Hi, we rent out picking cells to small food packers and lid gluers, by the week or the season, and we need our own small four-axis delta robot for them. It should pick, turn and place goods of up to 1 kg and 200 mm square, anywhere in a circle of 360 mm with at least 80 mm of lift. We want 60 picks a minute with 300 mm between pick and place, half a turn of the goods each way, and a repeat accuracy of 0.2 mm. Plan for 150 robots a year.

It hangs from the frame that our cells already have: three pads 120° apart, each with two M8 screws, 175 mm out from the centre along the pad and 40 and 72 mm to one side of it. The frame is open in the middle, with 160 mm of height above the pads. Cells stand side by side, so nothing may swing outside a 750 mm circle. Keep it under 17 kg, so that a fitter can get it up there. Our grippers fit a 30 mm face with four M3 on a 15 mm circle, an 8 H7 centring and a 3 H7 dowel on the same circle, midway between two screws. Supply is 230 V single phase, 700 W on average. The control cabinet with the servo drives is a separate job; your robot ends at its sockets.

These things get a hard life. Customers jog them into their end stops, wipe them down with wet cloths, and run them all day in dusty halls at up to 40 °C. The gripper mustn't sink when the power goes. Between rentals a robot may lie in store for a year, and it should still know its position when it's plugged in again. Worn joints and dead motors get changed on site with ordinary hand tools.

The designer's answer:

**What the picks ask of the arms**

Sixty picks a minute leave 0.5 s each way. Crossing 300 mm in 0.4 s, half of it speeding up and half braking, takes 4 × 0.3 / 0.4² = 7.5 m/s² and peaks at 1.5 m/s. Rented robots also get abrupt moves, so I size for lifting at 5 g. The payload then weighs 1 × 6 × 9.81 = 59 N. With an estimated 0.7 kg of platform, shaft and half the forearms, the total is 100 N.

**Reach: 180 mm arms and 400 mm forearms**

The shoulders stand 140 mm from the centre and the platform's balls 27 mm from its axis. I put the working space 300 to 400 mm below the shoulders, 100 mm high. At its far bottom edge, shoulder and platform ball are √(293² + 400²) = 496 mm apart. A 320 mm forearm would reach only 500 mm, with arm and forearm almost in line. With 400 mm the arms work between 30° up and 78° down, and a forearm never folds closer than 44° to its arm. The cross links would touch the arm at about 40°.

**Shoulders without an outer bearing**

At the bottom edge of the space, the nearest forearm pair carries 0.83 of the load, on a lever of 180 × sin 79° = 177 mm. That is 100 × 0.83 × 0.177 = 14.7 N m. The arm's and rotor's own inertia, an estimated 0.025 kg m², adds 0.025 × 49 / 0.177 = 7 N m. A 60 mm servo gives 1.27 N m, so direct drive is out. A 20:1 planetary reducer gives 12 N m continuous at half the servo's rating, and 35 N m peak against the reducer's 50. The 1,200°/s peak is ample: 1.5 m/s on the shortest lever, 180 × sin 44° = 125 mm, is 690°/s.

The alternative is an arm between two bearings, which needs a second bracket. Here the arm's middle plane lies only 4 mm in front of the output flange, so I leave it to the reducer's own bearings. Their rating has yet to be checked against 110 × 0.18 = 20 N m of tilting. Seven M5 screws on a 31.5 mm circle hold the arm: at 4 kN each and 0.12 friction, 7 × 4,000 × 0.12 × 0.01575 = 53 N m.

Each upper arm is milled 7075, 20 × 8 mm. Its highest bending is where the hub's blend ends, 37.5 mm out: 27.7 N m over 533 mm³ gives 52 MPa at peak torque. Where the forearms lean 27° sideways, about 110 N across the arm adds 15.7 N m over 213 mm³, or 74 MPa. The sum, 126 MPa, stays under 7075's fatigue strength of about 160 MPa.

**Forearms that come off by hand**

Pinned forks with needle bearings at the elbows would need two axes at each end. I use 12 mm balls in open acetal cups, which come off sideways for a change. Springs across each pair would keep the cups on, but they catch cloths and let bars jump off in a crash. Instead, two rigid cross links join each pair. Their pins sit in rubber sleeves, whose seats lie 0.6 mm further out than the balls, so closing a link draws the bars together. Bar and sleeve in series give about 95 N/mm, hence some 55 N on each cup.

At peak torque a bar carries 35 / 0.18 / sin 44° / 2 = 140 N. A 10 × 8 mm bar of 7075 buckles at π² × 71,000 × 427 / 400² = 1,870 N. A carbon tube would be lighter, but would need bonded ends for cups and pivots.

**Turning the gripper from above**

A motor on the platform is the obvious choice. The 40 mm servo and 5:1 reducer weigh 1.0 kg, as much as the payload, and their cables would flex at every pick. So they stand on the base and turn the gripper through a telescopic shaft with a cardan joint at each end. The joints' forks stand in phase.

A 1 kg, 200 mm square plate has 0.0067 kg m². Half a turn in 0.3 s takes 140 rad/s², or 0.93 N m; the drive gives 1.5 N m continuous and 3 peak. A plain sliding tube would bind under torque, so a 6 mm ball spline rated at 4.4 N m slides in a 12 mm tube. The working space uses 5 mm inward and 133 mm outward; the buffers come at 34 and 144 mm. The joints tilt up to 30° in work. At 3 N m each cross bearing sees 3,000 / 21 / cos 30° = 165 N, against a static rating of 350.

**Base, brackets and sealing**

A 20 mm plate of 6061 with three arms carries the M8 threads. Each 16 mm bracket sits in a 2 mm deep pocket with relieved corners, on two dowels and three M6 screws. Plate, brackets, arms, bars and platform are milled, and the round pieces turned, at 150 robots a year. The wiring lid is laser-cut. The covers are moulded in flame-retardant ABS with 1° draft; that gives deep, seamless hoods. Their foam gaskets are cut from sheet and squeezed from 1.5 to 1 mm against solid pads, so a fitter can't over-tighten them.

**Stops, brakes and memory**

Two M8 screw heads on each bracket stop a single arm at 37.5° up and 87.5° down. Peak torque puts 35 / 0.042 = 830 N on one. Each shoulder servo has a spring-applied brake. The load at rest asks about 3 N m of an arm, or 0.15 N m of its brake. Multi-turn encoders keep count from a 2.4 Ah lithium cell: 2.4 / (4 × 25 µA) = 24,000 h. A hatch with two screws opens over the cell.

**Wiring**

No cable crosses a moving joint. Power and encoder cables run from each shoulder servo through its bracket into a trough in the base, and end at two sockets on top. The power socket's 27 poles take 12 phases, 6 brake leads, 5 earths and 4 spares.

**Assembly and service**

Each shoulder is built on the bench, then goes into the base from below. The fourth drive comes in from above. Board, sockets and cables are fitted and tested while the base is open, and the lid closes over them. Platform and telescope are joined on the bench and hung from one clamp screw. The bars go on their balls, the links close, and the covers come last. For a motor change, three screws free the cover and both cables unplug. The arm is then zeroed by resting it on a 5 mm pin in its bracket, where it lies level.

**Check against the brief**

- Payload 1 kg, four axes: met by the torques above for goods held on the tool axis. Goods held off it, or hanging far below, are to be tested. The gripper's own weight comes on top: 0.5 kg would add 0.5 × 6 × 9.81 × 0.83 × 0.177 = 4.3 N m, or 26 in all, which the peak torque of 35 covers.
- 360 mm circle, 80 mm lift: met, with 100 mm of lift.
- 60 picks a minute: peak torque and speed suffice; mean torque to be worked out, cycle to be tested.
- Half a turn each way: met, a full turn.
- 0.2 mm repeat accuracy: to be tested. The reducer's 3 arcmin is 0.16 mm at the elbow. If the load reverses, opposed arms shift even a centred platform by 2 × 0.16 × sin 53° / (1.5 × cos 43°) = 0.23 mm, a miss. Whether weight holds each reducer on one flank at pick and place must be worked out; if not, reducers with less lash are needed.
- 750 mm circle: met, 660 mm with the arms level.
- 160 mm above the pads: met, 141 mm.
- 17 kg: met by estimate, 14.5 kg, of which the shoulder drives are 8.1.
- Frame and gripper faces: met, with two M8 per pad 175 mm out, 40 and 72 mm aside, and a 30 mm face with 8 H7, four M3 and 3 H7 on 15 mm.
- 230 V, 700 W: to be tested. All axes at rated torque and 3,000 rpm would draw 660 W plus about 80 W of losses; a picking cycle should stay below that.
- 40 °C: 21 W through an estimated 1.8 K/W leaves the motor at 78 °C, with the drive's trip at 85. To be tested.
- Dust and wet cloths: to be tested. The steel spline lies open, the spindle bearings have no seals and the cross bearings only shields, so a stainless spline with a wiper, and sealed bearings, must come first.
- Gripper holds without power: to be tested. Axis 4 has no brake and can be turned by hand.
- A year in store: met by calculation with a fresh cell, which lasts 2.7 years unplugged. A used one has to be changed in time.
- Hand tools on site: to be tried with fitters.
- End stops: to be tested at speed, as the screw heads don't cushion. The blow on the reducer must be worked out first; above its 50 N m, the heads need rubber caps.
- 150 a year: the processes suit it; the cover moulds are not costed.

Two points stay open. All three arms moving together meet the telescope's buffers before the stop screws. At peak torque that is 3 × 35 / 0.18 = 583 N, or 292 N on each cross bearing. With axis 4 at its peak torque it is 325 N, close to the static 350, so the controller keeps the platform in its working space, in jog too. As customers do jog into the stops, the shoulder drives are also held to half their peak torque in jog, 17.5 N m: √(146² + 143²) = 204 N. The blow of the moving masses comes on top, so a safe jog speed is still to be worked out. All three limits are set in the control cabinet, so its builder gets them in writing. Whether 55 N keeps every cup seated at peak torque also needs a test. The sum speaks for it: the cups open square to their bars and lean with them, so a bar's load runs across the opening and pulls no cup off. With the forearms leaning 27°, the links still press each cup on with 55 × cos 27° = 49 N. Against up to 140 N across the cup that puts the ball near the rim, so cup wear is to be tested too, and so is closing the links by hand.

design.py (build123d, millimetres) builds the pieces and their assembly, and ends with product, the parts list, where each made piece names the folder of its shop programs. Its other words: bodies: what moves as one, the first standing still; joins: how the copies of a body hold; joints: a tree, each at 0 in the pose drawn; stops: copies that meet at the end of a range; loops: pins that close a linkage; couples: gears, screws, belts and cables; cables: drawn only; order: each copy with the way it comes from, and how far; show: about six seconds of the product at work; stands: false if it is held, hung or bolted down; mounted: what a wall, door or bench holds; carries: the load of its use; yearly: how many are made in a year; spec: the ratings, loads, sizes and flows of such a product; drives: what moves each axis; tools: tool points with their payload; tolerances: datums, sizes and fits that matter, by piece. Part 1 of 3:

FILE: design.py
"""Four-axis delta picking robot, 360 mm working diameter, 1 kg payload."""

import math
from functools import cache
from types import SimpleNamespace

from build123d import *


# ---------------------------------------------------------------- axes
SHOULDER_R, ARM_L, BAR_L, PLATFORM_R = 140, 180, 400, 27
PAIR = 42  # between the two balls of an elbow, and between the pivots of a cross link
ARMS = (0, 120, 240)
POSE = 9.5  # the arms stand so far below level
ARM_UP, ARM_DOWN = 30, 85
TOOL_POSE = 55  # direction of the spindle fork's eyes

ELBOW_R = SHOULDER_R + ARM_L * math.cos(math.radians(POSE))
BAR_SLOPE = math.degrees(math.acos((ELBOW_R - PLATFORM_R) / BAR_L))
PLATFORM_Z = 18.5  # the platform's balls above the tool face
SHOULDER_Z = PLATFORM_Z + BAR_L * math.sin(math.radians(BAR_SLOPE)) + ARM_L * math.sin(math.radians(POSE))

# ---------------------------------------------------------------- fits and holes
LEAD = 0.5  # lead-in of bores and spigots
BREAK = 0.3  # lead-in of small holes
SLIP = 0.03  # comes off a spigot that is pushed in by hand
GRIP = 0.02  # a reamed hole that grips a dowel is so much smaller, one that takes it by hand so much larger
BEARING_GRIP = 0.01  # goes on a journal (k5), and comes off a tight seat (N7)
PLASTIC_GRIP = 0.08  # goes on a polymer piece that is pressed in; its bore closes by as much, and is turned so much larger
PITCH = {3: 0.5, 4: 0.7, 5: 0.8, 6: 1, 8: 1.25}
CORE = {3: 2.5, 4: 3.3, 5: 4.2, 6: 5, 8: 6.8}
CLEAR = {3: 3.4, 4: 4.5, 5: 5.5, 6: 6.6}
SUNK, TIGHT_SUNK = {3: 6, 4: 8, 5: 10, 6: 11}, {4: 7.5, 5: 9}
HEAD = {3: (5.5, 2.5), 4: (7, 3), 5: (8.5, 4), 6: (10, 5), 8: (13, 6)}  # ISO 4762: head, hexagon
GASKET_T, GASKET_GAP, GASKET_W = 1.5, 1, 3  # closed-cell silicone foam: free, squeezed, and its narrowest band
PAD_D, PAD_PLAY = {3: 6.5, 5: 7}, 0.3  # a cover's screws clamp through solid pads, which set the squeeze

# ---------------------------------------------------------------- base; x along an arm, y along its drive
PLATE_T, PLATE_UNDER = 20, 57
PLATE_TIP, PLATE_Y, PLATE_CORNER, PLATE_FLANK_R = 195, (3, 89), 5, 100
POCKET_DEPTH, POCKET_PLAY, POCKET_RELIEF_D = 2, 0.2, 5
MOUNT_HOLES, MOUNT_THREAD = [(175, 40), (175, 72)], 12  # M8, to the cell's frame
TROUGH = [(8, 26), (106, 26), (115.5, 16), (115.5, 8.5), (147, 8.5), (147, 19.5), (134, 32), (134, 76), (8, 76)]  # wiring
TROUGH_RING_R, TROUGH_FLOOR, TROUGH_CORNER, ISLAND_D = 58, 4, 5.2, 74
CABLE_SLOT = (131.5, 31, 11)  # middle, length, width
LID_T, LID_ARM, LID_FLANK_R, LID_CORNER, LID_PLAY = 3, (152, 5.5, 84), 30, 8, 0.3
LID_SCREWS = [(0, 66), (70, 14), (143, 50)]
LID_WASHER = (4.3, 7, 0.5)  # ribbed lock washer, no wider than the screw's head
LID_NOTCH = (52, 28)  # reach and width of the way up for the fourth drive's cables
BOSS_D, BOARD_BOSS_H, PAD_ROOT_R = 8, 3.5, 4.2
TALL_BOSS_D, TALL_BOSS_H = 10, 6.5  # under the power socket and the earth lugs
EARTH_AT, EARTH_ARMS, EARTH_LUG = (120, 54), (ARMS[0], ARMS[2]), (8, 14, 0.8)  # one screw for the socket's wire, one for the lid's; the lug's eye, reach and thickness
EARTH_STUD, EARTH_STUD_AT, EARTH_NUT = (4, 10), (122, 71), (7, 3.2)  # under the lid's third arm
BOARD, BOARD_TONGUE, BOARD_CORNER, BOARD_AT = (62, 41, 1.6), (32, 26.5), 2, (69, 54.5)  # on the second arm; the tongue carries the signal socket
BOARD_HOLES, BOARD_HOLE_D = [(-15, -16), (15, -16), (-15, 16), (41, 16)], 3.2  # from the board's middle
CELL_AT, HOLDER_PEGS, HOLDER_PEG_D = (5.5, 3), [(-23.2, 6), (23.2, -6)], 2.6  # holder of an AA cell
HATCH_OPENING, HATCH_LAP, HATCH_T, HATCH_ROOM, HATCH_SCREWS, HATCH_EAR_R, HATCH_ROOT_R = (61, 21, 3.2), 4, 6.5, 5, 76, 5, 3.2  # over the AA cell
POWER_SOCKET = SimpleNamespace(arm=ARMS[0], at=(62, 62.5), flange=(47, 23), shell=(40, 16, 12), poles=(9, 3), pitch=4.2, screws=59)
SIGNAL_SOCKET = SimpleNamespace(arm=ARMS[1], at=(124.5, 60.5), flange=(16, 29), shell=(9, 22, 10), poles=(2, 9), pitch=2)
SOCKET_FLANGE_T, SOCKET_PLAY = 3, 1  # both sockets stay in the base, and the lid comes down over them on to their seals

# ---------------------------------------------------------------- bracket; x outward and y up from the shoulder axis
BRACKET_W, BRACKET_T, BRACKET_FRONT = 100, 16, 6
BRACKET_TOP = PLATE_UNDER + POCKET_DEPTH
BRACKET_POINT, BRACKET_FLAT = 55.5, 10
BRACKET_SCREWS, BRACKET_DOWELS, BRACKET_GRIP = (-42, 20, 41), (-33, 30.5), 7
CABLE_MOUTH = (14, 41, 0.5, 2.6)  # width, floor, land inside the gasket, corner
ZERO_PIN, ZERO_PIN_X = (5, 8), 44  # an arm that rests on a setting pin in this hole is level
STOP_R, STOP_ANGLES = 45, (59, -109)
COVER_SCREW_R = 49.5  # drawn in a little, so that the threads lie inside the cover's wall
COVER_SCREW_ANGLES, COVER_SCREW_SUNK = (30, 150, 270), 5.5

# ---------------------------------------------------------------- covers
WALL, DRAFT = 2.5, 1
COVER_AF, COVER_L, COVER_CORNER, COVER_EDGE = 97, 211, 9, 3
COVER_ROOF, COVER_RIDGE_R = 10, 28
COVER_LUG, LUG_SKIN, LUG_GLUE = (44, 16, 13), 1.5, 0.15  # inner face from the axis, width, height; the wall over it; its bond line
TOP_AF, TOP_H, TOP_CORNER, TOP_EDGE = 79, 140, 5.5, 2.8
HOOD_AZIMUTH, HOOD_REACH, HOOD_W, HOOD_H, HOOD_CORNER = -60, 57, 50, 29.5, 3.5
TOP_FLANGE, TOP_EAR_R, TOP_SCREWS = 3, 5, [(42, 30.5), (42, -30.5), (-39.5, 23), (-39.5, -23)]

# ---------------------------------------------------------------- drives, bought; sizes from the output face or motor flange
ARM_REDUCER = SimpleNamespace(ratio=20, nose=64, collar=86, circle=79, bolt=4, first=22.5, length=92, output=40, recess=20, out_circle=31.5, out_bolt=5, out_step=45, dowel=5, bearing=52, planet=18)
TOOL_REDUCER = SimpleNamespace(ratio=5, nose=47, collar=72, circle=67, bolt=3, first=45, length=66, output=28, recess=12, out_circle=20, out_bolt=3, out_step=90, dowel=3, bearing=37, planet=12)
REDUCER_PROUD, REDUCER_SEAT, REDUCER_COLLAR, REDUCER_RECESS, COLLAR_HOLES, OUTPUT_DOWEL_DEEP = 2, 18, 4, 4.5, 8, 6
ARM_SERVO = SimpleNamespace(frame=60, corner=80, pilot=50, circle=70, bolt=5, flange=7, shaft=14, out=30, key=5, length=120, stator=52, rotor=29, stack=(14, 55), front=(15, 32, 9), rear=(10, 26, 8), brake=24, cap=24, plug=-6.5, clamp=4)
TOOL_SERVO = SimpleNamespace(frame=40, corner=54, pilot=30, circle=46, bolt=4, flange=5, shaft=8, out=25, key=3, length=76, stator=34, rotor=17, stack=(12, 44), front=(9, 24, 7), rear=(7, 19, 6), brake=0, cap=20, plug=6.5, clamp=3)
PLUG, SOCKET_H = (11, 9, 18), 2
ADAPTER_H, ADAPTER_SPIGOT = 13, (52, 4)

# ---------------------------------------------------------------- upper arm
ARM_T, ARM_W, HUB_D, HUB_BLEND_R = 8, 20, 45, 40
SLOT_AT, SLOT = 105, (55, 5)
ELBOW_W, ELBOW_BEVEL = 17, 2.5
SPIGOT_H, ARM_SCREW_SUNK = 4, 3
DISC_T, DISC_EDGE, DISC_SUNK = 5, 1, 3
DISC_ROOM, DISC_PILOT, DISC_POST_D = (42, 2.5), (14, 2), 18
DISC_SEAT = (DISC_PILOT[0], DISC_PILOT[1] + LEAD)
PIN_FLOAT = 0.5  # a diamond pin ends so far short of the floor of the reducer's hole, and of the disc or fork that covers it
ARM_DOWEL = (ARM_REDUCER.dowel, ARM_T + DISC_ROOM[1] - PIN_FLOAT, OUTPUT_DOWEL_DEEP - PIN_FLOAT)  # diameter, shank pressed into the arm, head that slips into the reducer

# ---------------------------------------------------------------- forearm
BALL_D, BALL_PLAY, NECK_D = 12, 0.04, 6
STUD_COLLAR, STUD_FLATS, STUD_THREAD, STUD_RELIEF, NECK_ROOT_R = (10, 4), 8, 8.25, (4.5, 1.5), 1
STUD_REACH = (PAIR - ELBOW_W) / 2
BAR_W, BAR_T, BAR_INNER, EYE_D, EYE_BLEND_R = 10, 8, -0.5, 17, 10
CUP_D, CUP_SEAT, CUP_NOSE_D, CUP_HOLE_D = 14, 6, 10, 6
LINK_AT, PIVOT_BOSS_R, PIVOT_ROOT_R, PIVOT_PIN = 35, 4.5, 3, (4, 16)
# The cross links preload the cups. Each link pin lies in a rubber sleeve, whose seat in the bar is LINK_DRAW further out than the ball:
# closing a link draws both bars in by so much. Bar (140 N/mm) and sleeve (300 N/mm) then press each cup on with 55 N, and follow its wear.
LINK_DRAW, PIN_SLEEVE, PIN_SLEEVE_SEAT = 0.6, (3.9, 7, 9), 6.8
LINK_W, LINK_T, POST_D, POST_AT, POST_THREAD = 11, 4.5, 7.5, 9, 10
BUSH_D, BUSH_FLANGE, BUSH_BORE, BUSH_FLOAT = 7, (9, 1), (4.15, 3.5), 0.05
LINK_GAP = BAR_W + 2 * (BUSH_FLANGE[1] + BUSH_FLOAT)
WASHER, LOCK_WASHER = (4.3, 9, 0.8), (4.1, 7.6, 0.9)
LINK_TURNS = (180, 180, 0)  # the side on which each arm's outer screws lie

# ---------------------------------------------------------------- platform and spindle; z from the ball centres
PLATFORM_D, PLATFORM_BOTTOM, PLATFORM_TOP, PLATFORM_EDGE = 38, -13.5, 6.5, 0.5
LUG_H, LUG_ROOT_R = 12, 3.2
SPINDLE_BEARING, SPINDLE_RING_D = (17, 26, 5), 19.9  # 6803
BEARING_Z, SPACER_H, PLATFORM_RIB_D = -12, 5.5, 23.5
SPINDLE_PRELOAD = 0.05  # the rib between the outer rings is so much higher than the spacer between the inner rings
PRELOAD_BAND = 0.01  # the heights of the rib and of the ground spacers are each held to plus or minus so much
SPINDLE_SHORT = 0.4  # the journal ends so far inside the upper spacer: the fork clamps the inner rings, also at their least width of ISO 492
INNER_SPACER = (SPINDLE_BEARING[0] + 0.1, SPINDLE_RING_D, SPACER_H)
RIB_Z = (BEARING_Z + SPINDLE_BEARING[2], BEARING_Z + SPINDLE_BEARING[2] + SPACER_H + SPINDLE_PRELOAD)
FLANGE_D, FLANGE_T, FLANGE_FACE = 30, 4, -PLATFORM_Z
FLANGE_CIRCLE, FLANGE_THREAD, FLANGE_RECESS, FLANGE_DOWEL = 15, 5, (8, 4), (3, 4)  # tool face, all blind: 4 x M3, 8 H7, 3 H7

# ---------------------------------------------------------------- centre shaft
FORK_H, FORK_D, FORK_SPAN, FORK_EYE_D, FORK_LEG = 20, 20, 25, 13, 7
FORK_THROAT, FORK_FLOOR, FORK_ROOT_R, FORK_ARCH_R, FORK_FACE_D = 14.6, 14, 2, 4, 18.5
FORK_SEAT_D, FORK_CONE, FORK_FLARE, FORK_BLEND_R, FORK_SUNK = 16.5, (5.5, 11.5), (12, 17.5), 3, 2
KEY_W, KEY_H, TONGUE_H, KEY_PILOT_D, KEY_R = 6, 2, 1.9, 10, 2
KEY_PLAY, KEY_FLANK_BAND = 0.06, 0.015  # comes off each tongue and its pilot; each flank of a fork's key way is held to plus or minus so much
CROSS_SPAN, CROSS_CUBE, CROSS_ARM_D, CROSS_LAND = 17, 7, 6.5, (5.7, 0.4)
CROSS_BEARING, CROSS_FLANGE, CROSS_RING_D, CROSS_PIN = (4, 11, 4), (12.5, 1), 5.9, (4, 10)  # F694: its flange bears on the fork's inner face, its inner ring on the cross
FORK_GAP = CROSS_SPAN + 2 * CROSS_FLANGE[1]
DRIVE_HUB_H, DRIVE_HUB_SUNK = 7, 3.3
HUB_DOWEL = (TOOL_REDUCER.dowel, DRIVE_HUB_H - PIN_FLOAT, OUTPUT_DOWEL_DEEP - PIN_FLOAT)  # a diamond pin like the arm's
SPLINE_HUB, SPLINE_SEAT, CLAMP_SLIT, CLAMP_CUT = (20, 15), 10.5, 1.5, 1
CLAMP_SCREW_AT, CLAMP_NOTCH_D = (4.5, 4, 4.75), 4.2  # where the M4's head bears; its shank runs through a notch in the shaft
SPLINE_D, SPLINE_L, SPLINE_NUT = 6, 229, (12, 21)
NUT_KEY, NUT_KEYWAY_DEEP = (2, 8), 1.2  # DIN 6885 A 2 x 2 x 8
GUIDE, GUIDE_SUNK, GUIDE_WASHER = (9.6, 5), (7.2, 2.3), (3.2, 7, 0.5)
UPPER_BUFFER, LOWER_BUFFER = (5.9, 16, 8), (5.9, 8.5, 10)  # bore, outside, length; each has room to give 4
TUBE_D, TUBE_WALL, TUBE_L, GLUE_GAP = 12, 1, 197, 0.1
NUT_SLEEVE, NUT_SLEEVE_LIP = (16.5, 79.5), (8, 1)
NUT_SUNK = NUT_SLEEVE_LIP[1] + LEAD  # the nut's seat is reamed over its whole length, and the pilot hole runs on to the lip
END_SLEEVE, END_SLEEVE_BORE, END_SLEEVE_FLARE = (15, 26), 21.5, 4

PLATE_Z = SHOULDER_Z + PLATE_UNDER
PLATE_TOP = PLATE_Z + PLATE_T
OUTPUT_Z = PLATE_TOP + ADAPTER_H - REDUCER_SEAT
UPPER_CROSS_Z = OUTPUT_Z - DRIVE_HUB_H - FORK_H
SPINDLE_TOP = BEARING_Z + 2 * (SPINDLE_BEARING[2] + SPACER_H)
SPINDLE_END = SPINDLE_TOP - SPINDLE_SHORT
LOWER_CROSS_Z = PLATFORM_Z + SPINDLE_TOP + FORK_H
SPLINE_HUB_Z = UPPER_CROSS_Z - FORK_H - SPLINE_HUB[1]
TUBE_Z = LOWER_CROSS_Z + FORK_H + END_SLEEVE[1] - END_SLEEVE_BORE
NUT_Z = TUBE_Z + TUBE_L
SLEEVE_TOP_Z = NUT_Z + SPLINE_NUT[1] + NUT_SUNK
SPLINE_END_Z = SPLINE_HUB_Z + SPLINE_SEAT - SPLINE_L
STROKE_IN, STROKE_OUT = SPLINE_HUB_Z - UPPER_BUFFER[2] - SLEEVE_TOP_Z, NUT_Z - LOWER_BUFFER[2] - SPLINE_END_Z  # until a buffer is met

UP, DOWN = (Align.CENTER, Align.CENTER, Align.MIN), (Align.CENTER, Align.CENTER, Align.MAX)
FLIP = Rot(180, 0, 0)


# ================================================================ features
def polar(radius, angle):
    return radius * math.cos(math.radians(angle)), radius * math.sin(math.radians(angle))


def circle_of(diameter, count, first=0):
    return [polar(diameter / 2, first + 360 * k / count) for k in range(count)]


def turned(points, angle):
    return [tuple(Vector(*p).rotate(Axis.Z, angle))[:2] for p in points]


def on_arms(points):
    return [p for a in ARMS for p in turned(points, a)]


def grid(width, height):
    return [(sx * width / 2, sy * height / 2) for sx in (-1, 1) for sy in (-1, 1)]


def at_height(points, z):
    return Locations(*[(x, y, z) for x, y in points])


def from_below(points, z):
    return Locations(*[Pos(x, y, z) * FLIP for x, y in points])


def drill(diameter, depth, lead=0.0):
    """A hole down from each current location, with a lead-in."""
    Cylinder(diameter / 2, depth, align=DOWN, mode=Mode.SUBTRACT)
    if lead:
        Cone(diameter / 2, diameter / 2 + lead, lead, align=DOWN, mode=Mode.SUBTRACT)


def pilot_drill(diameter):
    """The drill that goes before a reamer."""
    return round(diameter - 0.2, 1)


def reamed(diameter, depth):
    """A blind reamed hole; its pilot hole goes one deeper."""
    drill(diameter, depth, BREAK)
    drill(pilot_drill(diameter), depth + 1)


def core_depth(size, thread):
    return thread + 1.5 * PITCH[size]


def tap(size, thread, blind=True):
    """A tapped hole; a blind one is drilled one and a half pitches deeper."""
    drill(size, thread)
    if blind:
        drill(CORE[size], core_depth(size, thread))


def half_section(*points):
    """The outline of a round piece, as (radius, z)."""
    with BuildSketch(Plane.XZ) as section:
        with BuildLine():
            Polyline(*points, close=True)
        make_face()
    return section.sketch


def ring_section(bore, outside, z0, z1, edge=0.0):
    r0, r1 = bore / 2, outside / 2
    if not edge:
        return half_section((r0, z0), (r1, z0), (r1, z1), (r0, z1))
    return half_section((r0 + edge, z0), (r1 - edge, z0), (r1, z0 + edge), (r1, z1 - edge), (r1 - edge, z1), (r0 + edge, z1), (r0, z1 - edge), (r0, z0 + edge))


def ring(bore, outside, height, edge=0.0, z=0.0):
    with BuildPart() as piece:
        revolve(ring_section(bore, outside, z, z + height, edge))
    return piece.part


def key_outline(reach, play=0.0):
    """Pilot and tongue, along y, that locate and drive each fork."""
    with BuildSketch() as key:
        with Locations(Rot(0, 0, 90)):
            Circle(KEY_PILOT_D / 2 - play)
        Rectangle(KEY_W - 2 * play, 2 * reach)
        fillet([v for v in key.vertices() if abs(v.Y) < KEY_PILOT_D / 2], KEY_R + play)
    return key.sketch


def key_tongue():
    with BuildSketch() as tongue:
        add(key_outline(FORK_D / 2, KEY_PLAY / 2))
        Circle(FORK_SEAT_D / 2, mode=Mode.INTERSECT)
    return tongue.sketch


def add_key(z, way):
    """The tongue on a face at z that looks up (1) or down (-1)."""
    extrude(Pos(0, 0, z) * key_tongue(), amount=way * TONGUE_H, dir=(0, 0, 1))


# ================================================================ base
def three_arms(tip, near, far, flank, corner):
    root = (far + near / 2) / math.sin(math.radians(60))
    with BuildSketch() as outline:
        with BuildLine():
            Polyline(*on_arms([(root, near), (tip, near), (tip, far)]), close=True)
        make_face()
        fillet([v for v in outline.vertices() if math.hypot(v.X, v.Y) < root + 1], flank)
        fillet([v for v in outline.vertices() if math.hypot(v.X, v.Y) > tip - 1], corner)
    return outline.sketch


def plate_outline():
    return three_arms(PLATE_TIP, *PLATE_Y, PLATE_FLANK_R, PLATE_CORNER)


def trough_outline():
    with BuildSketch() as outline:
        with Locations(Rot(0, 0, 45)):
            Circle(TROUGH_RING_R)
        with PolarLocations(0, len(ARMS)):
            Polygon(*TROUGH, align=None)
        fillet(outline.vertices(), TROUGH_CORNER)
    return outline.sketch


def rebate_outline():
    """The seat of the lid's gasket, round the trough."""
    with BuildSketch() as outline:
        add(trough_outline())
        offset(amount=GASKET_W)
    return outline.sketch


def lid_outline(grow=0.0):
    tip, near, far = LID_ARM
    return three_arms(tip + grow, near - grow, far + grow, LID_FLANK_R - grow, LID_CORNER + grow)


BRACKET_MIDDLE = BRACKET_FRONT + BRACKET_T / 2
POCKET = (BRACKET_W + POCKET_PLAY, BRACKET_T + POCKET_PLAY)
POCKET_RELIEFS = [(SHOULDER_R + x, BRACKET_MIDDLE + y) for x, y in grid(BRACKET_W - 2, BRACKET_T - 2)]
PLATE_SCREWS = [(SHOULDER_R + x, BRACKET_MIDDLE) for x in BRACKET_SCREWS]
PLATE_DOWELS = [(SHOULDER_R + x, BRACKET_MIDDLE) for x in BRACKET_DOWELS]
PLATE_SCREW_SUNK = PLATE_T - POCKET_DEPTH - BRACKET_GRIP
LEDGE = PLATE_T - LID_T
BOARD_BOSSES = turned([(BOARD_AT[0] + x, BOARD_AT[1] + y) for x, y in BOARD_HOLES], ARMS[1])
SOCKET_EARS = [(s * POWER_SOCKET.screws / 2, 0) for s in (-1, 1)]
SOCKET_BOSSES = turned([(POWER_SOCKET.at[0] + x, POWER_SOCKET.at[1] + y) for x, y in SOCKET_EARS], POWER_SOCKET.arm)
EARTH_BOSSES, TALL_BOSS_Z = [turned([EARTH_AT], a)[0] for a in EARTH_ARMS], TROUGH_FLOOR + TALL_BOSS_H
TOOL_BOLTS = circle_of(TOOL_REDUCER.circle, 4, TOOL_REDUCER.first + HOOD_AZIMUTH)
DOWEL, DOWEL_DEEP = (5, 12), 7  # in the bracket
THREAD = SimpleNamespace(lid=8.5, board=5.2, socket=7, earth=7.4, tool=9.5, bracket=11, reducer=9.5, stop=11.9, lug=10.7, fork=7.1)  # depths


def bracket_seat():
    with BuildSketch() as seat:
        with Locations((SHOULDER_R, BRACKET_MIDDLE)):
            Rectangle(*POCKET)
        with Locations(*POCKET_RELIEFS):
            Circle(POCKET_RELIEF_D / 2)
    return seat.sketch


def board_pads():
    """Two bosses under the board, and two that grow out of the trough's wall."""
    wall = TROUGH[-1][1]
    with BuildSketch() as pads:
        for x, y in BOARD_HOLES:
            with Locations((BOARD_AT[0] + x, BOARD_AT[1] + y)):
                Circle(BOSS_D / 2)
                if y > 0:
                    Rectangle(BOSS_D, BOSS_D, align=(Align.CENTER, Align.MIN))
        with Locations((BOARD_AT[0], wall)):
            Rectangle(2 * BOARD[0], BOSS_D, align=(Align.CENTER, Align.MIN))
        fillet([v for v in pads.vertices() if abs(v.Y - wall) < 0.01 and abs(v.X - BOARD_AT[0]) < BOARD[0] - 1], PAD_ROOT_R)
    return Rot(0, 0, ARMS[1]) * pads.sketch


def make_base_plate():
    with BuildPart() as plate:
        extrude(plate_outline(), amount=PLATE_T)
        # wiring trough under a sunk lid
        extrude(Pos(0, 0, LEDGE) * lid_outline(LID_PLAY), amount=PLATE_T, mode=Mode.SUBTRACT)
        extrude(Pos(0, 0, LEDGE - GASKET_GAP) * rebate_outline(), amount=PLATE_T, mode=Mode.SUBTRACT)
        extrude(Pos(0, 0, TROUGH_FLOOR) * trough_outline(), amount=PLATE_T, mode=Mode.SUBTRACT)
        Cylinder(ISLAND_D / 2, PLATE_T, align=UP)
        extrude(Pos(0, 0, TROUGH_FLOOR) * board_pads(), amount=BOARD_BOSS_H)
        with at_height(EARTH_BOSSES + SOCKET_BOSSES, TROUGH_FLOOR):
            Cylinder(TALL_BOSS_D / 2, TALL_BOSS_H, align=UP)
        # seats of the brackets, with relieved corners
        with BuildSketch():
            with PolarLocations(0, len(ARMS)):
                add(bracket_seat())
        extrude(amount=POCKET_DEPTH, mode=Mode.SUBTRACT)
        with BuildSketch():
            with PolarLocations(0, len(ARMS)), Locations((CABLE_SLOT[0], BRACKET_MIDDLE)):
                SlotOverall(*CABLE_SLOT[1:])
        extrude(amount=TROUGH_FLOOR, mode=Mode.SUBTRACT)
        with at_height(on_arms(PLATE_SCREWS), PLATE_T):
            drill(CLEAR[6], PLATE_T)
            drill(SUNK[6], PLATE_SCREW_SUNK)
        with from_below(on_arms(PLATE_DOWELS), POCKET_DEPTH):
            reamed(DOWEL[0] + GRIP, DOWEL[1] - DOWEL_DEEP + LEAD)
        with at_height([(0, 0)], PLATE_T):
            drill(ADAPTER_SPIGOT[0], PLATE_T, LEAD)
        with at_height(TOOL_BOLTS, PLATE_T):
            tap(3, THREAD.tool)
        with at_height(on_arms(MOUNT_HOLES), PLATE_T):
            tap(8, MOUNT_THREAD)
        with at_height(on_arms(LID_SCREWS), LEDGE):
            tap(4, THREAD.lid)
        with at_height(BOARD_BOSSES, TROUGH_FLOOR + BOARD_BOSS_H):
            tap(3, THREAD.board)
        with at_height(SOCKET_BOSSES, TALL_BOSS_Z):
            tap(3, THREAD.socket)
        with at_height(EARTH_BOSSES, TALL_BOSS_Z):
            tap(4, THREAD.earth)
    return plate.part


CLINCH = (4.2, 6.3, 0.9, 1.5)  # shank, body, shank's length, body's height
OVER_CELL, HATCH_EARS = Rot(0, 0, ARMS[1]) * Pos(*BOARD_AT) * Pos(*CELL_AT), [(s * HATCH_SCREWS / 2, 0) for s in (-1, 1)]
CLINCH_HOLES = turned(TOP_SCREWS, HOOD_AZIMUTH) + [tuple((OVER_CELL * Pos(*ear)).position)[:2] for ear in HATCH_EARS]
STUD_HOLE = turned([EARTH_STUD_AT], EARTH_ARMS[1])[0]


def lid_face():
    with BuildSketch() as lid:
        add(lid_outline())
        Circle(ISLAND_D / 2 + LEAD, mode=Mode.SUBTRACT)
        with Locations(Rot(0, 0, HOOD_AZIMUTH) * Pos(LID_NOTCH[0] / 2, 0)):
            RectangleRounded(*LID_NOTCH, 5, mode=Mode.SUBTRACT)
        for socket in (POWER_SOCKET, SIGNAL_SOCKET):
            with Locations(Rot(0, 0, socket.arm) * Pos(*socket.at)):
                RectangleRounded(socket.shell[0] + SOCKET_PLAY, socket.shell[1] + SOCKET_PLAY, SOCKET_PLAY, mode=Mode.SUBTRACT)
        with Locations(OVER_CELL):
            RectangleRounded(*HATCH_OPENING, mode=Mode.SUBTRACT)
        with Locations(*on_arms(LID_SCREWS)):
            Circle(CLEAR[4] / 2, mode=Mode.SUBTRACT)
    return lid.sketch


def make_wiring_lid():
    with BuildPart() as lid:
        extrude(lid_face(), amount=LID_T)
        with at_height(CLINCH_HOLES, LID_T):
            drill(CLINCH[0], LID_T)
        with at_height([STUD_HOLE], LID_T):
            drill(EARTH_STUD[0], LID_T)
    return lid.part


def lid_gasket_face():
    with BuildSketch() as gasket:
        add(rebate_outline())
        add(trough_outline(), mode=Mode.SUBTRACT)
    return gasket.sketch


def make_lid_gasket():
    with BuildPart() as gasket:
        extrude(lid_gasket_face(), amount=GASKET_T)
    return gasket.part


def hatch_outline():
    long, wide, _ = HATCH_OPENING
    with BuildSketch() as outline:
        RectangleRounded(long + 2 * HATCH_LAP, wide + 2 * HATCH_LAP, HATCH_EAR_R)
        SlotCenterToCenter(HATCH_SCREWS, 2 * HATCH_EAR_R)
        fillet([v for v in outline.vertices() if abs(abs(v.Y) - HATCH_EAR_R) < 0.01 and abs(v.X) < HATCH_SCREWS / 2 - 1], HATCH_ROOT_R)
    return outline.sketch


def hatch_room():
    with BuildSketch() as room:
        RectangleRounded(*HATCH_OPENING)
    return room.sketch


def make_hatch():
    """A cap over the cell; two screws open it for a change"""
    with BuildPart() as hatch:
        extrude(hatch_outline(), amount=HATCH_T)
        extrude(hatch_room(), amount=HATCH_ROOM, mode=Mode.SUBTRACT)
        with at_height(HATCH_EARS, 0):
            Cylinder(PAD_D[3] / 2, GASKET_GAP, align=DOWN)
        with at_height(HATCH_EARS, HATCH_T):
            drill(CLEAR[3], HATCH_T + GASKET_GAP)
    return hatch.part


def hatch_gasket_face():
    with BuildSketch() as gasket:
        add(hatch_outline())
        RectangleRounded(*HATCH_OPENING, mode=Mode.SUBTRACT)
        with Locations(*HATCH_EARS):
            Circle((PAD_D[3] + PAD_PLAY) / 2, mode=Mode.SUBTRACT)
    return gasket.sketch


def make_hatch_gasket():
    with BuildPart() as gasket:
        extrude(hatch_gasket_face(), amount=GASKET_T)
    return gasket.part


def board_outline():
    with BuildSketch() as outline:
        Rectangle(*BOARD[:2])
        with Locations((BOARD[0] / 2, BOARD[1] / 2)):
            Rectangle(*BOARD_TONGUE, align=(Align.MIN, Align.MAX))
        fillet(outline.vertices(), BOARD_CORNER)
    return outline.sketch


def make_encoder_board():
    with BuildPart() as board:
        extrude(board_outline(), amount=BOARD[2])
        with at_height(BOARD_HOLES, BOARD[2]):
            drill(BOARD_HOLE_D, BOARD[2])
        with Locations(CELL_AT), at_height(HOLDER_PEGS, BOARD[2]):
            drill(HOLDER_PEG_D, BOARD[2])
    return board.part


# ================================================================ shoulder
STOPS = [polar(STOP_R, a) for a in STOP_ANGLES]
COVER_SCREWS = [polar(COVER_SCREW_R, a) for a in COVER_SCREW_ANGLES]
ARM_BOLTS = [p for p in circle_of(ARM_REDUCER.circle, COLLAR_HOLES, ARM_REDUCER.first) if math.dist(p, STOPS[1]) > 7]  # seven of eight: the lower stop screw takes one place
ZERO_HOLE = [(ZERO_PIN_X, -(ARM_W + ZERO_PIN[0]) / 2)]


def bracket_outline():
    half = BRACKET_W / 2
    knee = BRACKET_POINT - (half - BRACKET_FLAT / 2) * math.tan(math.radians(30))
    with BuildSketch() as outline:
        Polygon((-half, BRACKET_TOP), (-half, -knee), (-BRACKET_FLAT / 2, -BRACKET_POINT), (BRACKET_FLAT / 2, -BRACKET_POINT), (half, -knee), (half, BRACKET_TOP), align=None)
    return outline.sketch


def cable_mouth():
    """Its roof follows the side gasket, which keeps its whole seat."""
    width, floor, land, corner = CABLE_MOUTH
    with BuildSketch() as mouth:
        RegularPolygon(COVER_AF / 2 - GASKET_W - land, 6, major_radius=False, rotation=90)
        with Locations((0, floor)):
            Rectangle(width, BRACKET_TOP, align=(Align.CENTER, Align.MIN), mode=Mode.INTERSECT)
        fillet([v for v in mouth.vertices() if abs(v.X) > 1], corner)
        fillet(mouth.vertices().sort_by(Axis.Y)[-1], COVER_CORNER - GASKET_W - land)
    return mouth.sketch


def make_bracket():
    """The face toward the arm is z = 0."""
    top = Plane((0, BRACKET_TOP, -BRACKET_T / 2), x_dir=(1, 0, 0), z_dir=(0, 1, 0))
    with BuildPart() as bracket:
        extrude(bracket_outline(), amount=BRACKET_T, dir=(0, 0, -1))
        drill(ARM_REDUCER.nose, BRACKET_T, LEAD)
        with from_below([(0, 0)], -BRACKET_T):
            drill(ARM_REDUCER.nose, LEAD, LEAD)
        with at_height(STOPS, 0):
            tap(8, THREAD.stop)
        with at_height(ZERO_HOLE, 0):
            reamed(ZERO_PIN[0] + GRIP, ZERO_PIN[1])
        with at_height(COVER_SCREWS, 0):
            drill(CLEAR[5], BRACKET_T)
            drill(SUNK[5], COVER_SCREW_SUNK)
        with from_below(ARM_BOLTS, -BRACKET_T):
            tap(4, THREAD.reducer)
        with Locations(*[top.location * Pos(x, 0) for x in BRACKET_SCREWS]):
            tap(6, THREAD.bracket)
        with Locations(*[top.location * Pos(x, 0) for x in BRACKET_DOWELS]):
            reamed(DOWEL[0] - GRIP, DOWEL_DEEP)
        # the cables' way from under the cover up into the base
        with BuildSketch(top):
            with Locations((CABLE_SLOT[0] - SHOULDER_R, 0)):
                SlotOverall(*CABLE_SLOT[1:])
        extrude(amount=CABLE_MOUTH[1] - BRACKET_TOP, mode=Mode.SUBTRACT)
        extrude(Pos(0, 0, -BRACKET_T) * cable_mouth(), amount=BRACKET_T / 2, dir=(0, 0, 1), mode=Mode.SUBTRACT)
    return bracket.part


def hexagon(across_flats, corner, rotation=0):
    with BuildSketch() as outline:
        RegularPolygon(across_flats / 2, 6, major_radius=False, rotation=rotation)
        fillet(outline.vertices(), corner)
    return outline.sketch


def tapered_hexagon(across_flats, corner, height, rotation=0):
    narrow = across_flats - 2 * height * math.tan(math.radians(DRAFT))
    with BuildPart() as body:
        loft([hexagon(across_flats, corner, rotation), Pos(0, 0, height) * hexagon(narrow, corner, rotation)], ruled=True)
    return body.part


def cover_body(wall=0.0):
    """Tapered hexagon, point upward (y), closed by a shallow roof with a level ridge."""
    slope = math.radians(COVER_ROOF)
    ridge = COVER_L + COVER_RIDGE_R * (1 / math.cos(slope) - 1) - wall / math.cos(slope)
    eaves = ridge - COVER_AF * math.tan(slope)
    with BuildPart() as body:
        add(tapered_hexagon(COVER_AF - 2 * wall, COVER_CORNER - wall, COVER_L + 1, 90))
        with BuildSketch(Plane.YZ) as roof:
            Polygon((-COVER_AF, 0), (COVER_AF, 0), (COVER_AF, eaves), (0, ridge), (-COVER_AF, eaves), align=None)
            fillet(roof.vertices().sort_by(Axis.Y)[-1], COVER_RIDGE_R - wall)
        extrude(amount=COVER_AF, both=True, mode=Mode.INTERSECT)
        rim = [e for e in body.edges() if e.bounding_box().min.Z > eaves and not (e.geom_type == GeomType.LINE and abs(e.tangent_at().X) > 0.999)]
        fillet(rim, COVER_EDGE - wall)
    return body.part


def lug_outline(grow=0.0):
    """The piece of the cover's +x corner that a lug fills."""
    inner, width, _ = COVER_LUG
    with BuildSketch() as outline:
        add(hexagon(COVER_AF - 2 * (LUG_SKIN - grow), COVER_CORNER - LUG_SKIN + grow))
        with Locations((inner, 0)):
            Rectangle(COVER_AF, width + 2 * grow, align=(Align.MIN, Align.CENTER), mode=Mode.INTERSECT)
    return outline.sketch


def make_cover_lug():
    """Bonded into a corner of the cover, for its screw"""
    with BuildPart() as lug:
        extrude(lug_outline(), amount=COVER_LUG[2])
        with at_height([(COVER_SCREW_R, 0)], 0):
            Cylinder(PAD_D[5] / 2, GASKET_GAP, align=DOWN)
        with from_below([(COVER_SCREW_R, 0)], -GASKET_GAP):
            tap(5, THREAD.lug)
    return lug.part


def make_side_cover():
    with BuildPart() as cover:
        add(cover_body())
        add(cover_body(WALL), mode=Mode.SUBTRACT)
        for angle in COVER_SCREW_ANGLES:
            extrude(Rot(0, 0, angle) * lug_outline(LUG_GLUE), amount=COVER_LUG[2], taper=DRAFT / 2, mode=Mode.SUBTRACT)
    return cover.part


def side_gasket_face():
    with BuildSketch() as gasket:
        add(hexagon(COVER_AF, COVER_CORNER, 90))
        add(hexagon(COVER_AF - 2 * GASKET_W, COVER_CORNER - GASKET_W, 90), mode=Mode.SUBTRACT)
        with Locations(*COVER_SCREWS):
            Circle(COVER_SCREW_R - COVER_LUG[0] + LEAD)
        add(hexagon(COVER_AF, COVER_CORNER, 90), mode=Mode.INTERSECT)
        fillet([v for v in gasket.vertices() if math.hypot(v.X, v.Y) < COVER_SCREW_R + 1], GASKET_W / 2)
        with Locations(*COVER_SCREWS):
            Circle((PAD_D[5] + PAD_PLAY) / 2, mode=Mode.SUBTRACT)
    return gasket.sketch


def make_side_gasket():
    with BuildPart() as gasket:
        extrude(side_gasket_face(), amount=GASKET_T)
    return gasket.part


def hood_outline(inset=0.0):
    with BuildSketch() as outline:
        with Locations((HOOD_REACH / 2, 0)):
            RectangleRounded(HOOD_REACH - 2 * inset, HOOD_W - 2 * inset, max(HOOD_CORNER - inset, 1))
    return outline.sketch


def top_body(wall=0.0):
    """Tapered hexagon with the cable hood on its +x corner."""
    with BuildPart() as tower:
        add(tapered_hexagon(TOP_AF - 2 * wall, TOP_CORNER - wall, TOP_H - wall))
        fillet(tower.edges().group_by(Axis.Z)[-1], TOP_EDGE - wall)
    with BuildPart() as body:
        extrude(hood_outline(wall), amount=HOOD_H - wall, taper=DRAFT)
        if not wall:
            fillet(body.edges().group_by(Axis.Z)[-1], TOP_EDGE - 1)
        add(tower.part)
    return body.part


def top_foot(grow, ears=False):
    with BuildSketch() as outline:
        add(hexagon(TOP_AF + 2 * grow, TOP_CORNER + grow))
        add(hood_outline(-grow))
        if ears:
            with Locations(*TOP_SCREWS):
                Circle(TOP_EAR_R)
    return outline.sketch


def top_skin():
    with BuildPart() as skin:
        add(top_body())
        extrude(top_foot(TOP_FLANGE, ears=True), amount=WALL)
    return skin.part


def make_top_cover():
    with BuildPart() as cover:
        add(top_skin())
        add(top_body(WALL), mode=Mode.SUBTRACT)
        with at_height(TOP_SCREWS, 0):
            Cylinder(PAD_D[3] / 2, GASKET_GAP, align=DOWN)
        with at_height(TOP_SCREWS, WALL):
            drill(CLEAR[3], WALL + GASKET_GAP)
    return cover.part


def top_gasket_face():
    with BuildSketch() as gasket:
        add(top_foot(TOP_FLANGE, ears=True))
        add(top_foot(-1), mode=Mode.SUBTRACT)
        with Locations(*TOP_SCREWS):
            Circle((PAD_D[3] + PAD_PLAY) / 2, mode=Mode.SUBTRACT)
    return gasket.sketch


def make_top_gasket():
    with BuildPart() as gasket:
        extrude(top_gasket_face(), amount=GASKET_T)
    return gasket.part


# ================================================================ arms
def output_bolts(reducer):
    return [polar(reducer.out_circle / 2, angle) for angle in range(45, 360, reducer.out_step)]


def output_dowel(reducer):
    return [(reducer.out_circle / 2, 0)]


def arm_outline():
    with BuildSketch() as outline:
        Circle(HUB_D / 2)
        with Locations((ARM_L / 2, 0)):
            Rectangle(ARM_L, ARM_W)
        fillet([v for v in outline.vertices() if 0 < v.X < HUB_D], HUB_BLEND_R)
        with Locations((ARM_L, 0)):
            Circle(ARM_W / 2)
    return outline.sketch


def make_upper_arm():
    """Along x from the shoulder axis; the reducer lies toward -z."""
    face, boss, tip = ARM_T / 2, ARM_W / 2, ELBOW_W / 2
    with BuildPart() as arm:
        extrude(arm_outline(), amount=face, both=True)
        with BuildSketch():
            with Locations((SLOT_AT, 0)):
                SlotOverall(*SLOT)
        extrude(amount=face, both=True, mode=Mode.SUBTRACT)
        elbow = half_section((0, -tip), (boss - ELBOW_BEVEL, -tip), (boss, ELBOW_BEVEL - tip), (boss, tip - ELBOW_BEVEL), (boss - ELBOW_BEVEL, tip), (0, tip))
        revolve(Pos(ARM_L, 0) * elbow, axis=Axis((ARM_L, 0, 0), (0, 0, 1)))
        with at_height([(ARM_L, 0)], tip):
            tap(6, ELBOW_W, blind=False)
        # hub: ISO 9409-1 pilot of 20 and bolt circle of 31.5
        pilot, end = (ARM_REDUCER.recess - SLIP) / 2, -face - SPIGOT_H
        revolve(half_section((0, 0), (0, end), (pilot - LEAD, end), (pilot, end + LEAD), (pilot, 0)))
        with at_height(output_bolts(ARM_REDUCER), face):
            drill(CLEAR[5], ARM_T)
            drill(TIGHT_SUNK[5], ARM_SCREW_SUNK)
        with from_below(output_dowel(ARM_REDUCER), -face):
            drill(ARM_REDUCER.dowel - GRIP, ARM_T, BREAK)
        with at_height([(0, 0)], face):
            drill(*DISC_SEAT, BREAK)
            tap(5, ARM_T + SPIGOT_H, blind=False)
    return arm.part


def make_hub_disc():
    pilot = (DISC_PILOT[0] - SLIP) / 2
    with BuildPart() as disc:
        Cylinder(HUB_D / 2, DISC_T, align=UP)
        fillet(disc.edges().sort_by(Axis.Z)[-1], DISC_EDGE)
        # room for the arm's screw heads, and a pilot
        Cylinder(DISC_ROOM[0] / 2, DISC_ROOM[1], align=UP, mode=Mode.SUBTRACT)
        revolve(half_section((0, -DISC_PILOT[1]), (pilot - BREAK, -DISC_PILOT[1]), (pilot, BREAK - DISC_PILOT[1]), (pilot, 0), (DISC_POST_D / 2, 0), (DISC_POST_D / 2, DISC_T), (0, DISC_T)))
        with at_height([(0, 0)], DISC_T):
            drill(CLEAR[5], DISC_T + DISC_PILOT[1])
            drill(TIGHT_SUNK[5], DISC_SUNK)
    return disc.part


def stud_section():
    """The ball's centre is the origin; the thread points to -z, and ends in a full-radius relief."""
    ball, neck, collar = (BALL_D - BALL_PLAY) / 2, NECK_D / 2, STUD_COLLAR[0] / 2
    seat, end, relief = -STUD_REACH, -STUD_REACH - STUD_THREAD, STUD_RELIEF[0] / 2
    front, throat = seat + STUD_COLLAR[1], -math.sqrt(ball**2 - neck**2)
    with BuildSketch(Plane.XZ) as section:
        with BuildLine():
            Polyline((0, ball), (0, end), (2.2, end), (3, end + 0.8), (3, seat - STUD_RELIEF[1]))
            ThreePointArc((3, seat - STUD_RELIEF[1]), (relief, seat - STUD_RELIEF[1] / 2), (3, seat))
            Polyline((3, seat), (collar, seat), (collar, front), (neck, front + collar - neck), (neck, throat))
            ThreePointArc((neck, throat), (ball, 0), (0, ball))
        make_face()
        fillet([v for v in section.vertices() if abs(v.X - neck) < 0.01 and v.Y > front], NECK_ROOT_R)
    return section.sketch


def make_ball_stud():
    with BuildPart() as stud:
        revolve(stud_section())
        with Locations(*[(s * (STUD_FLATS + STUD_COLLAR[0]) / 2, 0, -STUD_REACH) for s in (-1, 1)]):
            Box(STUD_COLLAR[0], STUD_COLLAR[0], STUD_REACH / 2, align=UP, mode=Mode.SUBTRACT)
    return stud.part


BAR_EYES, BAR_PIVOTS = [(0, 0), (BAR_L, 0)], (LINK_AT, BAR_L - LINK_AT)
SLEEVE_SEATS = [(x, BAR_W / 2, LINK_DRAW) for x in BAR_PIVOTS]


def bar_outline():
    with BuildSketch() as outline:
        with Locations((BAR_L / 2, 0)):
            Rectangle(BAR_L, BAR_W)
        with Locations(*BAR_EYES):
            Circle(EYE_D / 2)
        fillet([v for v in outline.vertices() if abs(abs(v.Y) - BAR_W / 2) < 0.01], EYE_BLEND_R)
    return outline.sketch


def bar_side():
    """The bar's edge, with the two pivot bosses on its inner face."""
    with BuildSketch(Plane.XZ) as side:
        with Locations((BAR_L / 2, BAR_INNER + BAR_T / 2)):
            Rectangle(BAR_L + 2 * EYE_D, BAR_T)
        with Locations(*[(x, 0) for x in BAR_PIVOTS]):
            Circle(PIVOT_BOSS_R)
        fillet([v for v in side.vertices() if 0 < v.X < BAR_L and abs(v.Y - BAR_INNER) < 0.01], PIVOT_ROOT_R)
    return side.sketch


def make_forearm_bar():
    """Balls at x = 0 and BAR_L; z points away from the other bar of the pair."""
    with BuildPart() as bar:
        extrude(bar_outline(), amount=BAR_T, both=True)
        extrude(bar_side(), amount=EYE_D, both=True, mode=Mode.INTERSECT)
        with from_below(BAR_EYES, BAR_INNER):
            drill(CUP_NOSE_D, BAR_T)
            drill(CUP_D, CUP_SEAT, BREAK)
        with Locations(*[Pos(*seat) * Rot(-90, 0, 0) for seat in SLEEVE_SEATS]):
            drill(PIN_SLEEVE_SEAT, BAR_W, BREAK)
    return bar.part

def cup_section():
    """The seat is turned wider, not deeper: pressed into the bar, it closes to the ball's size and leaves no play."""
    outside, nose, hole, ball, centre = (CUP_D + PLASTIC_GRIP) / 2, CUP_NOSE_D / 2 - 0.05, CUP_HOLE_D / 2, (BALL_D - BALL_PLAY + PLASTIC_GRIP) / 2, -PLASTIC_GRIP / 2
    seat, back, throat = BAR_INNER + CUP_SEAT, BAR_INNER + BAR_T, centre + math.sqrt(ball**2 - hole**2)
    with BuildSketch(Plane.XZ) as section:
        with BuildLine():
            Polyline((ball, centre), (ball + BREAK, BAR_INNER), (outside, BAR_INNER), (outside, seat - LEAD), (outside - LEAD, seat), (nose, seat), (nose, back), (hole, back), (hole, throat))
            RadiusArc((hole, throat), (ball, centre), ball)
        make_face()
    return section.sketch


def make_ball_cup():
    with BuildPart() as cup:
        revolve(cup_section())
    return cup.part


LINK_EYES = [(-PAIR / 2, 0), (PAIR / 2, 0)]


def link_outline():
    with BuildSketch() as outline:
        SlotCenterToCenter(PAIR, LINK_W)
    return outline.sketch


def make_link_plate():
    """The inner face is z = 0; two plates, turned against each other, make a cross link."""
    with BuildPart() as plate:
        extrude(link_outline(), amount=LINK_T, dir=(0, 0, -1))
        with Locations((POST_AT, 0)):
            Cylinder(POST_D / 2, LINK_GAP, align=UP)
        with at_height([(POST_AT, 0)], LINK_GAP):
            tap(4, POST_THREAD, blind=False)
            drill(CORE[4], LINK_GAP + LINK_T)
        with Locations((-POST_AT, 0)):
            drill(WASHER[0], LINK_T)
        with at_height(LINK_EYES, 0):
            drill(BUSH_D, LINK_T, BREAK)
    return plate.part


def bush_section():
    body, flange, bore, floor = (BUSH_D + PLASTIC_GRIP) / 2, BUSH_FLANGE[0] / 2, BUSH_BORE[0] / 2, BUSH_FLANGE[1] - BUSH_BORE[1]
    return half_section((0, -LINK_T), (body - BREAK, -LINK_T), (body, BREAK - LINK_T), (body, 0), (flange, 0), (flange, BUSH_FLANGE[1]), (bore, BUSH_FLANGE[1]), (bore, floor), (0, floor))


def make_link_bush():
    with BuildPart() as bush:
        revolve(bush_section())
    return bush.part


# ================================================================ platform and centre shaft
LUGS = [Rot(0, 0, a) * Pos(PLATFORM_R, ELBOW_W / 2) * Rot(-90, 0, 0) for a in ARMS]


def platform_outline():
    reach = PLATFORM_R + LUG_H / 2
    with BuildSketch() as outline:
        Circle(PLATFORM_D / 2)
        with PolarLocations(reach / 2, len(ARMS)):
            Rectangle(reach, ELBOW_W)
        fillet([v for v in outline.vertices() if math.hypot(v.X, v.Y) < PLATFORM_R], LUG_ROOT_R)
    return outline.sketch


def make_platform():
    """A bearing goes in from each side, against the rib between them."""
    seat = SPINDLE_BEARING[1] - BEARING_GRIP
    with BuildPart() as platform:
        extrude(platform_outline(), amount=LUG_H / 2, both=True)
        with at_height([(0, 0)], PLATFORM_TOP):
            Cylinder(PLATFORM_D / 2, PLATFORM_TOP - PLATFORM_BOTTOM, align=DOWN)
        chamfer(platform.edges().sort_by(Axis.Z)[0], PLATFORM_EDGE)
        with at_height([(0, 0)], PLATFORM_TOP):
            drill(PLATFORM_RIB_D, PLATFORM_TOP - PLATFORM_BOTTOM)
            drill(seat, PLATFORM_TOP - RIB_Z[1], LEAD)
        with from_below([(0, 0)], PLATFORM_BOTTOM):
            drill(seat, RIB_Z[0] - PLATFORM_BOTTOM, LEAD)
        with Locations(*LUGS):
            tap(6, ELBOW_W, blind=False)
    return platform.part


FLANGE_HOLES, FLANGE_PIN = circle_of(FLANGE_CIRCLE, 4), [polar(FLANGE_CIRCLE / 2, 45)]


def spindle_section():
    flange, neck, journal, recess = FLANGE_D / 2, SPINDLE_RING_D / 2, (SPINDLE_BEARING[0] + BEARING_GRIP) / 2, FLANGE_RECESS[0] / 2
    back, top, floor = FLANGE_FACE + FLANGE_T, SPINDLE_END, FLANGE_FACE + FLANGE_RECESS[1]
    return half_section((0, floor), (recess, floor), (recess, FLANGE_FACE + BREAK), (recess + BREAK, FLANGE_FACE), (flange - LEAD, FLANGE_FACE), (flange, FLANGE_FACE + LEAD), (flange, back - LEAD), (flange - LEAD, back),
                        (neck, back), (neck, BEARING_Z), (journal, BEARING_Z), (journal, top - journal + FORK_SEAT_D / 2), (FORK_SEAT_D / 2, top), (0, top))


def make_spindle():
    with BuildPart() as spindle:
        revolve(spindle_section())
        add_key(SPINDLE_END, 1)
        with at_height([(0, 0)], SPINDLE_END + TONGUE_H):
            tap(4, THREAD.fork)
        with from_below(FLANGE_HOLES, FLANGE_FACE):
            tap(3, FLANGE_THREAD)
        with from_below(FLANGE_PIN, FLANGE_FACE):
            reamed(*FLANGE_DOWEL)
    return spindle.part


def make_inner_spacer():
    return ring(*INNER_SPACER)


def fork_section():
    eye, rim = FORK_EYE_D / 2, math.hypot(FORK_SPAN, FORK_EYE_D) / 2 + 0.2
    return half_section((0, -eye), (rim, -eye), (rim, FORK_CONE[0]), (FORK_D / 2, FORK_CONE[1]), (FORK_D / 2, FORK_H - (FORK_D - FORK_FACE_D) / 2), (FORK_FACE_D / 2, FORK_H), (0, FORK_H))


def fork_outline():
    """Eye, leg and the flare up to the seat, seen along the eyes' axis."""
    leg, rim = FORK_LEG / 2, FORK_D / 2 + 1
    waist, brim = FORK_FLARE
    with BuildSketch() as outline:
        with Locations(Rot(0, 0, 90)):
            Circle(FORK_EYE_D / 2)
        Polygon((leg, 0), (leg, waist), (rim, brim), (rim, FORK_H + 1), (-rim, FORK_H + 1), (-rim, brim), (-leg, waist), (-leg, 0), align=None)
        fillet([v for v in outline.vertices() if abs(abs(v.X) - leg) < 0.01], FORK_BLEND_R)
    return outline.sketch


FORK_STEP = CROSS_FLANGE[0] / 2 + FORK_ROOT_R  # the gap narrows here
FORK_GAPS = ((FORK_GAP, FORK_STEP, FORK_ROOT_R), (FORK_THROAT, FORK_FLOOR, FORK_ARCH_R))


def make_fork():
    """The cross is at the origin, the eyes on x, the seat toward +z."""
    with BuildPart() as fork:
        revolve(fork_section())
        extrude(Plane.YZ * fork_outline(), amount=FORK_SPAN / 2, both=True, mode=Mode.INTERSECT)
        for width, depth, root in FORK_GAPS:
            with BuildSketch(Plane.XZ):
                with Locations((0, depth - FORK_H)):
                    RectangleRounded(width, 2 * FORK_H, root)
            extrude(amount=FORK_D, both=True, mode=Mode.SUBTRACT)
        with Locations(*[Rot(0, s * 90, 0) * Pos(0, 0, FORK_SPAN / 2) for s in (-1, 1)]):
            drill(CROSS_BEARING[1] - BEARING_GRIP, FORK_SPAN / 2)
        extrude(Pos(0, 0, FORK_H - KEY_H) * key_outline(FORK_D), amount=KEY_H, mode=Mode.SUBTRACT)
        with from_below([(0, 0)], FORK_FLOOR - 1):
            drill(CLEAR[4], FORK_H)
            drill(TIGHT_SUNK[4], FORK_SUNK + 1)
    return fork.part


CROSS_ENDS = [Rot(0, 0, a) * Rot(0, 90, 0) for a in (0, 90, 180, 270)]


def make_cross():
    arm, land, tip = CROSS_ARM_D / 2, CROSS_LAND[0] / 2, CROSS_SPAN / 2
    with BuildPart() as trunnion:
        revolve(half_section((0, 0), (arm, 0), (arm, tip - CROSS_LAND[1]), (land, tip), (0, tip)))
    with BuildPart() as cross:
        Box(CROSS_CUBE, CROSS_CUBE, CROSS_CUBE)
        with Locations(*CROSS_ENDS):
            add(trunnion.part)
        with Locations(*[end * Pos(0, 0, tip) for end in CROSS_ENDS]):
            drill(CROSS_PIN[0] - GRIP, tip, BREAK)
    return cross.part


def drive_hub_section():
    rim, pilot, top = TOOL_REDUCER.output / 2, (TOOL_REDUCER.recess - SLIP) / 2, DRIVE_HUB_H + SPIGOT_H
    return half_section((0, 0), (rim - BREAK, 0), (rim, BREAK), (rim, DRIVE_HUB_H), (pilot, DRIVE_HUB_H), (pilot, top - LEAD), (pilot - LEAD, top), (0, top))


def make_drive_hub():
    """Between the fourth reducer and the first fork"""
    with BuildPart() as hub:
        revolve(drive_hub_section())
        add_key(0, -1)
        with from_below([(0, 0)], -TONGUE_H):
            tap(4, KEY_H + DRIVE_HUB_H + SPIGOT_H, blind=False)
        with from_below(output_bolts(TOOL_REDUCER), 0):
            drill(CLEAR[3], DRIVE_HUB_H)
            drill(SUNK[3], DRIVE_HUB_SUNK)
        with from_below(output_dowel(TOOL_REDUCER), 0):
            drill(TOOL_REDUCER.dowel - GRIP, DRIVE_HUB_H)
    return hub.part


def spline_hub_section():
    (outside, high), bore, seat = SPLINE_HUB, SPLINE_D / 2, FORK_SEAT_D / 2
    return half_section((bore + BREAK, 0), (outside / 2 - LEAD, 0), (outside / 2, LEAD), (outside / 2, high - outside / 2 + seat), (seat, high), (0, high), (0, SPLINE_SEAT), (bore, SPLINE_SEAT), (bore, BREAK))


CLAMP_SCREW = Pos(*CLAMP_SCREW_AT) * Rot(-90, 0, 0)


def make_spline_hub():
    """Slit clamp between the second fork and the spline shaft; it holds 5 N m by friction"""
    outside, high = SPLINE_HUB
    with BuildPart() as hub:
        revolve(spline_hub_section())
        add_key(high, 1)
        with at_height([(0, 0)], high + TONGUE_H):
            tap(4, high + KEY_H - SPLINE_SEAT, blind=False)
        with at_height([(outside / 2, 0)], SPLINE_SEAT):
            Box(outside, CLAMP_SLIT, SPLINE_SEAT, align=DOWN, mode=Mode.SUBTRACT)
            Box(outside, outside, CLAMP_CUT, align=DOWN, mode=Mode.SUBTRACT)
        with Locations(CLAMP_SCREW):
            Cylinder(TIGHT_SUNK[4] / 2, outside, align=UP, mode=Mode.SUBTRACT)
            drill(CLEAR[4], CLAMP_SCREW_AT[1] + CLAMP_SLIT / 2)
            tap(4, outside, blind=False)
    return hub.part


def nut_sleeve_section():
    """The top is z = 0."""
    (outside, long), (hole, lip), seat, glued = NUT_SLEEVE, NUT_SLEEVE_LIP, SPLINE_NUT[0] / 2, (TUBE_D + GLUE_GAP) / 2
    nut_end, drilled = -NUT_SUNK - SPLINE_NUT[1], pilot_drill(SPLINE_NUT[0]) / 2
    return half_section((hole / 2, 0), (outside / 2 - LEAD, 0), (outside / 2, -LEAD), (outside / 2, 3 - long), (glued + LEAD, -long), (glued, -long), (glued, nut_end), (seat, nut_end),
                        (seat, -NUT_SUNK), (drilled, -NUT_SUNK), (drilled, -lip), (hole / 2, -lip))


NUT_KEY_Z, NUT_KEY_X = -NUT_SUNK - SPLINE_NUT[1] / 2, SPLINE_NUT[0] / 2 - NUT_KEYWAY_DEEP


def key_slot(z, play=0.0):
    """The outline of the nut's key, on the floor of its keyway."""
    with BuildSketch(Plane.YZ.offset(NUT_KEY_X)) as slot:
        with Locations((0, z)):
            SlotOverall(NUT_KEY[1] - play, NUT_KEY[0] - play, rotation=90)
    return slot.sketch


def make_nut_sleeve():
    with BuildPart() as sleeve:
        revolve(nut_sleeve_section())
        extrude(key_slot(NUT_KEY_Z, -GLUE_GAP), amount=NUT_SLEEVE[0], mode=Mode.SUBTRACT)  # window of the key
    return sleeve.part


def make_shaft_tube():
    return ring(TUBE_D - 2 * TUBE_WALL, TUBE_D, TUBE_L)


def end_sleeve_section():
    (outside, high), glued, seat = END_SLEEVE, (TUBE_D + GLUE_GAP) / 2, FORK_SEAT_D / 2
    floor = high - END_SLEEVE_BORE
    return half_section((0, 0), (seat, 0), (seat, 1), (outside / 2, END_SLEEVE_FLARE), (outside / 2, high - 1.5), (glued + LEAD, high), (glued, high), (glued, floor), (0, floor))


def make_end_sleeve():
    with BuildPart() as sleeve:
        revolve(end_sleeve_section())
        add_key(0, -1)
        with from_below([(0, 0)], -TONGUE_H):
            tap(4, END_SLEEVE[1], blind=False)
    return sleeve.part


def guide_section():
    (outside, sunk, hole), high, floor = (GUIDE[0] / 2, GUIDE_SUNK[0] / 2, CLEAR[3] / 2), GUIDE[1], GUIDE_SUNK[1] - GUIDE[1]
    return half_section((hole, 0), (outside - BREAK, 0), (outside, -BREAK), (outside, BREAK - high), (outside - BREAK, -high), (sunk, -high), (sunk, floor), (hole, floor))
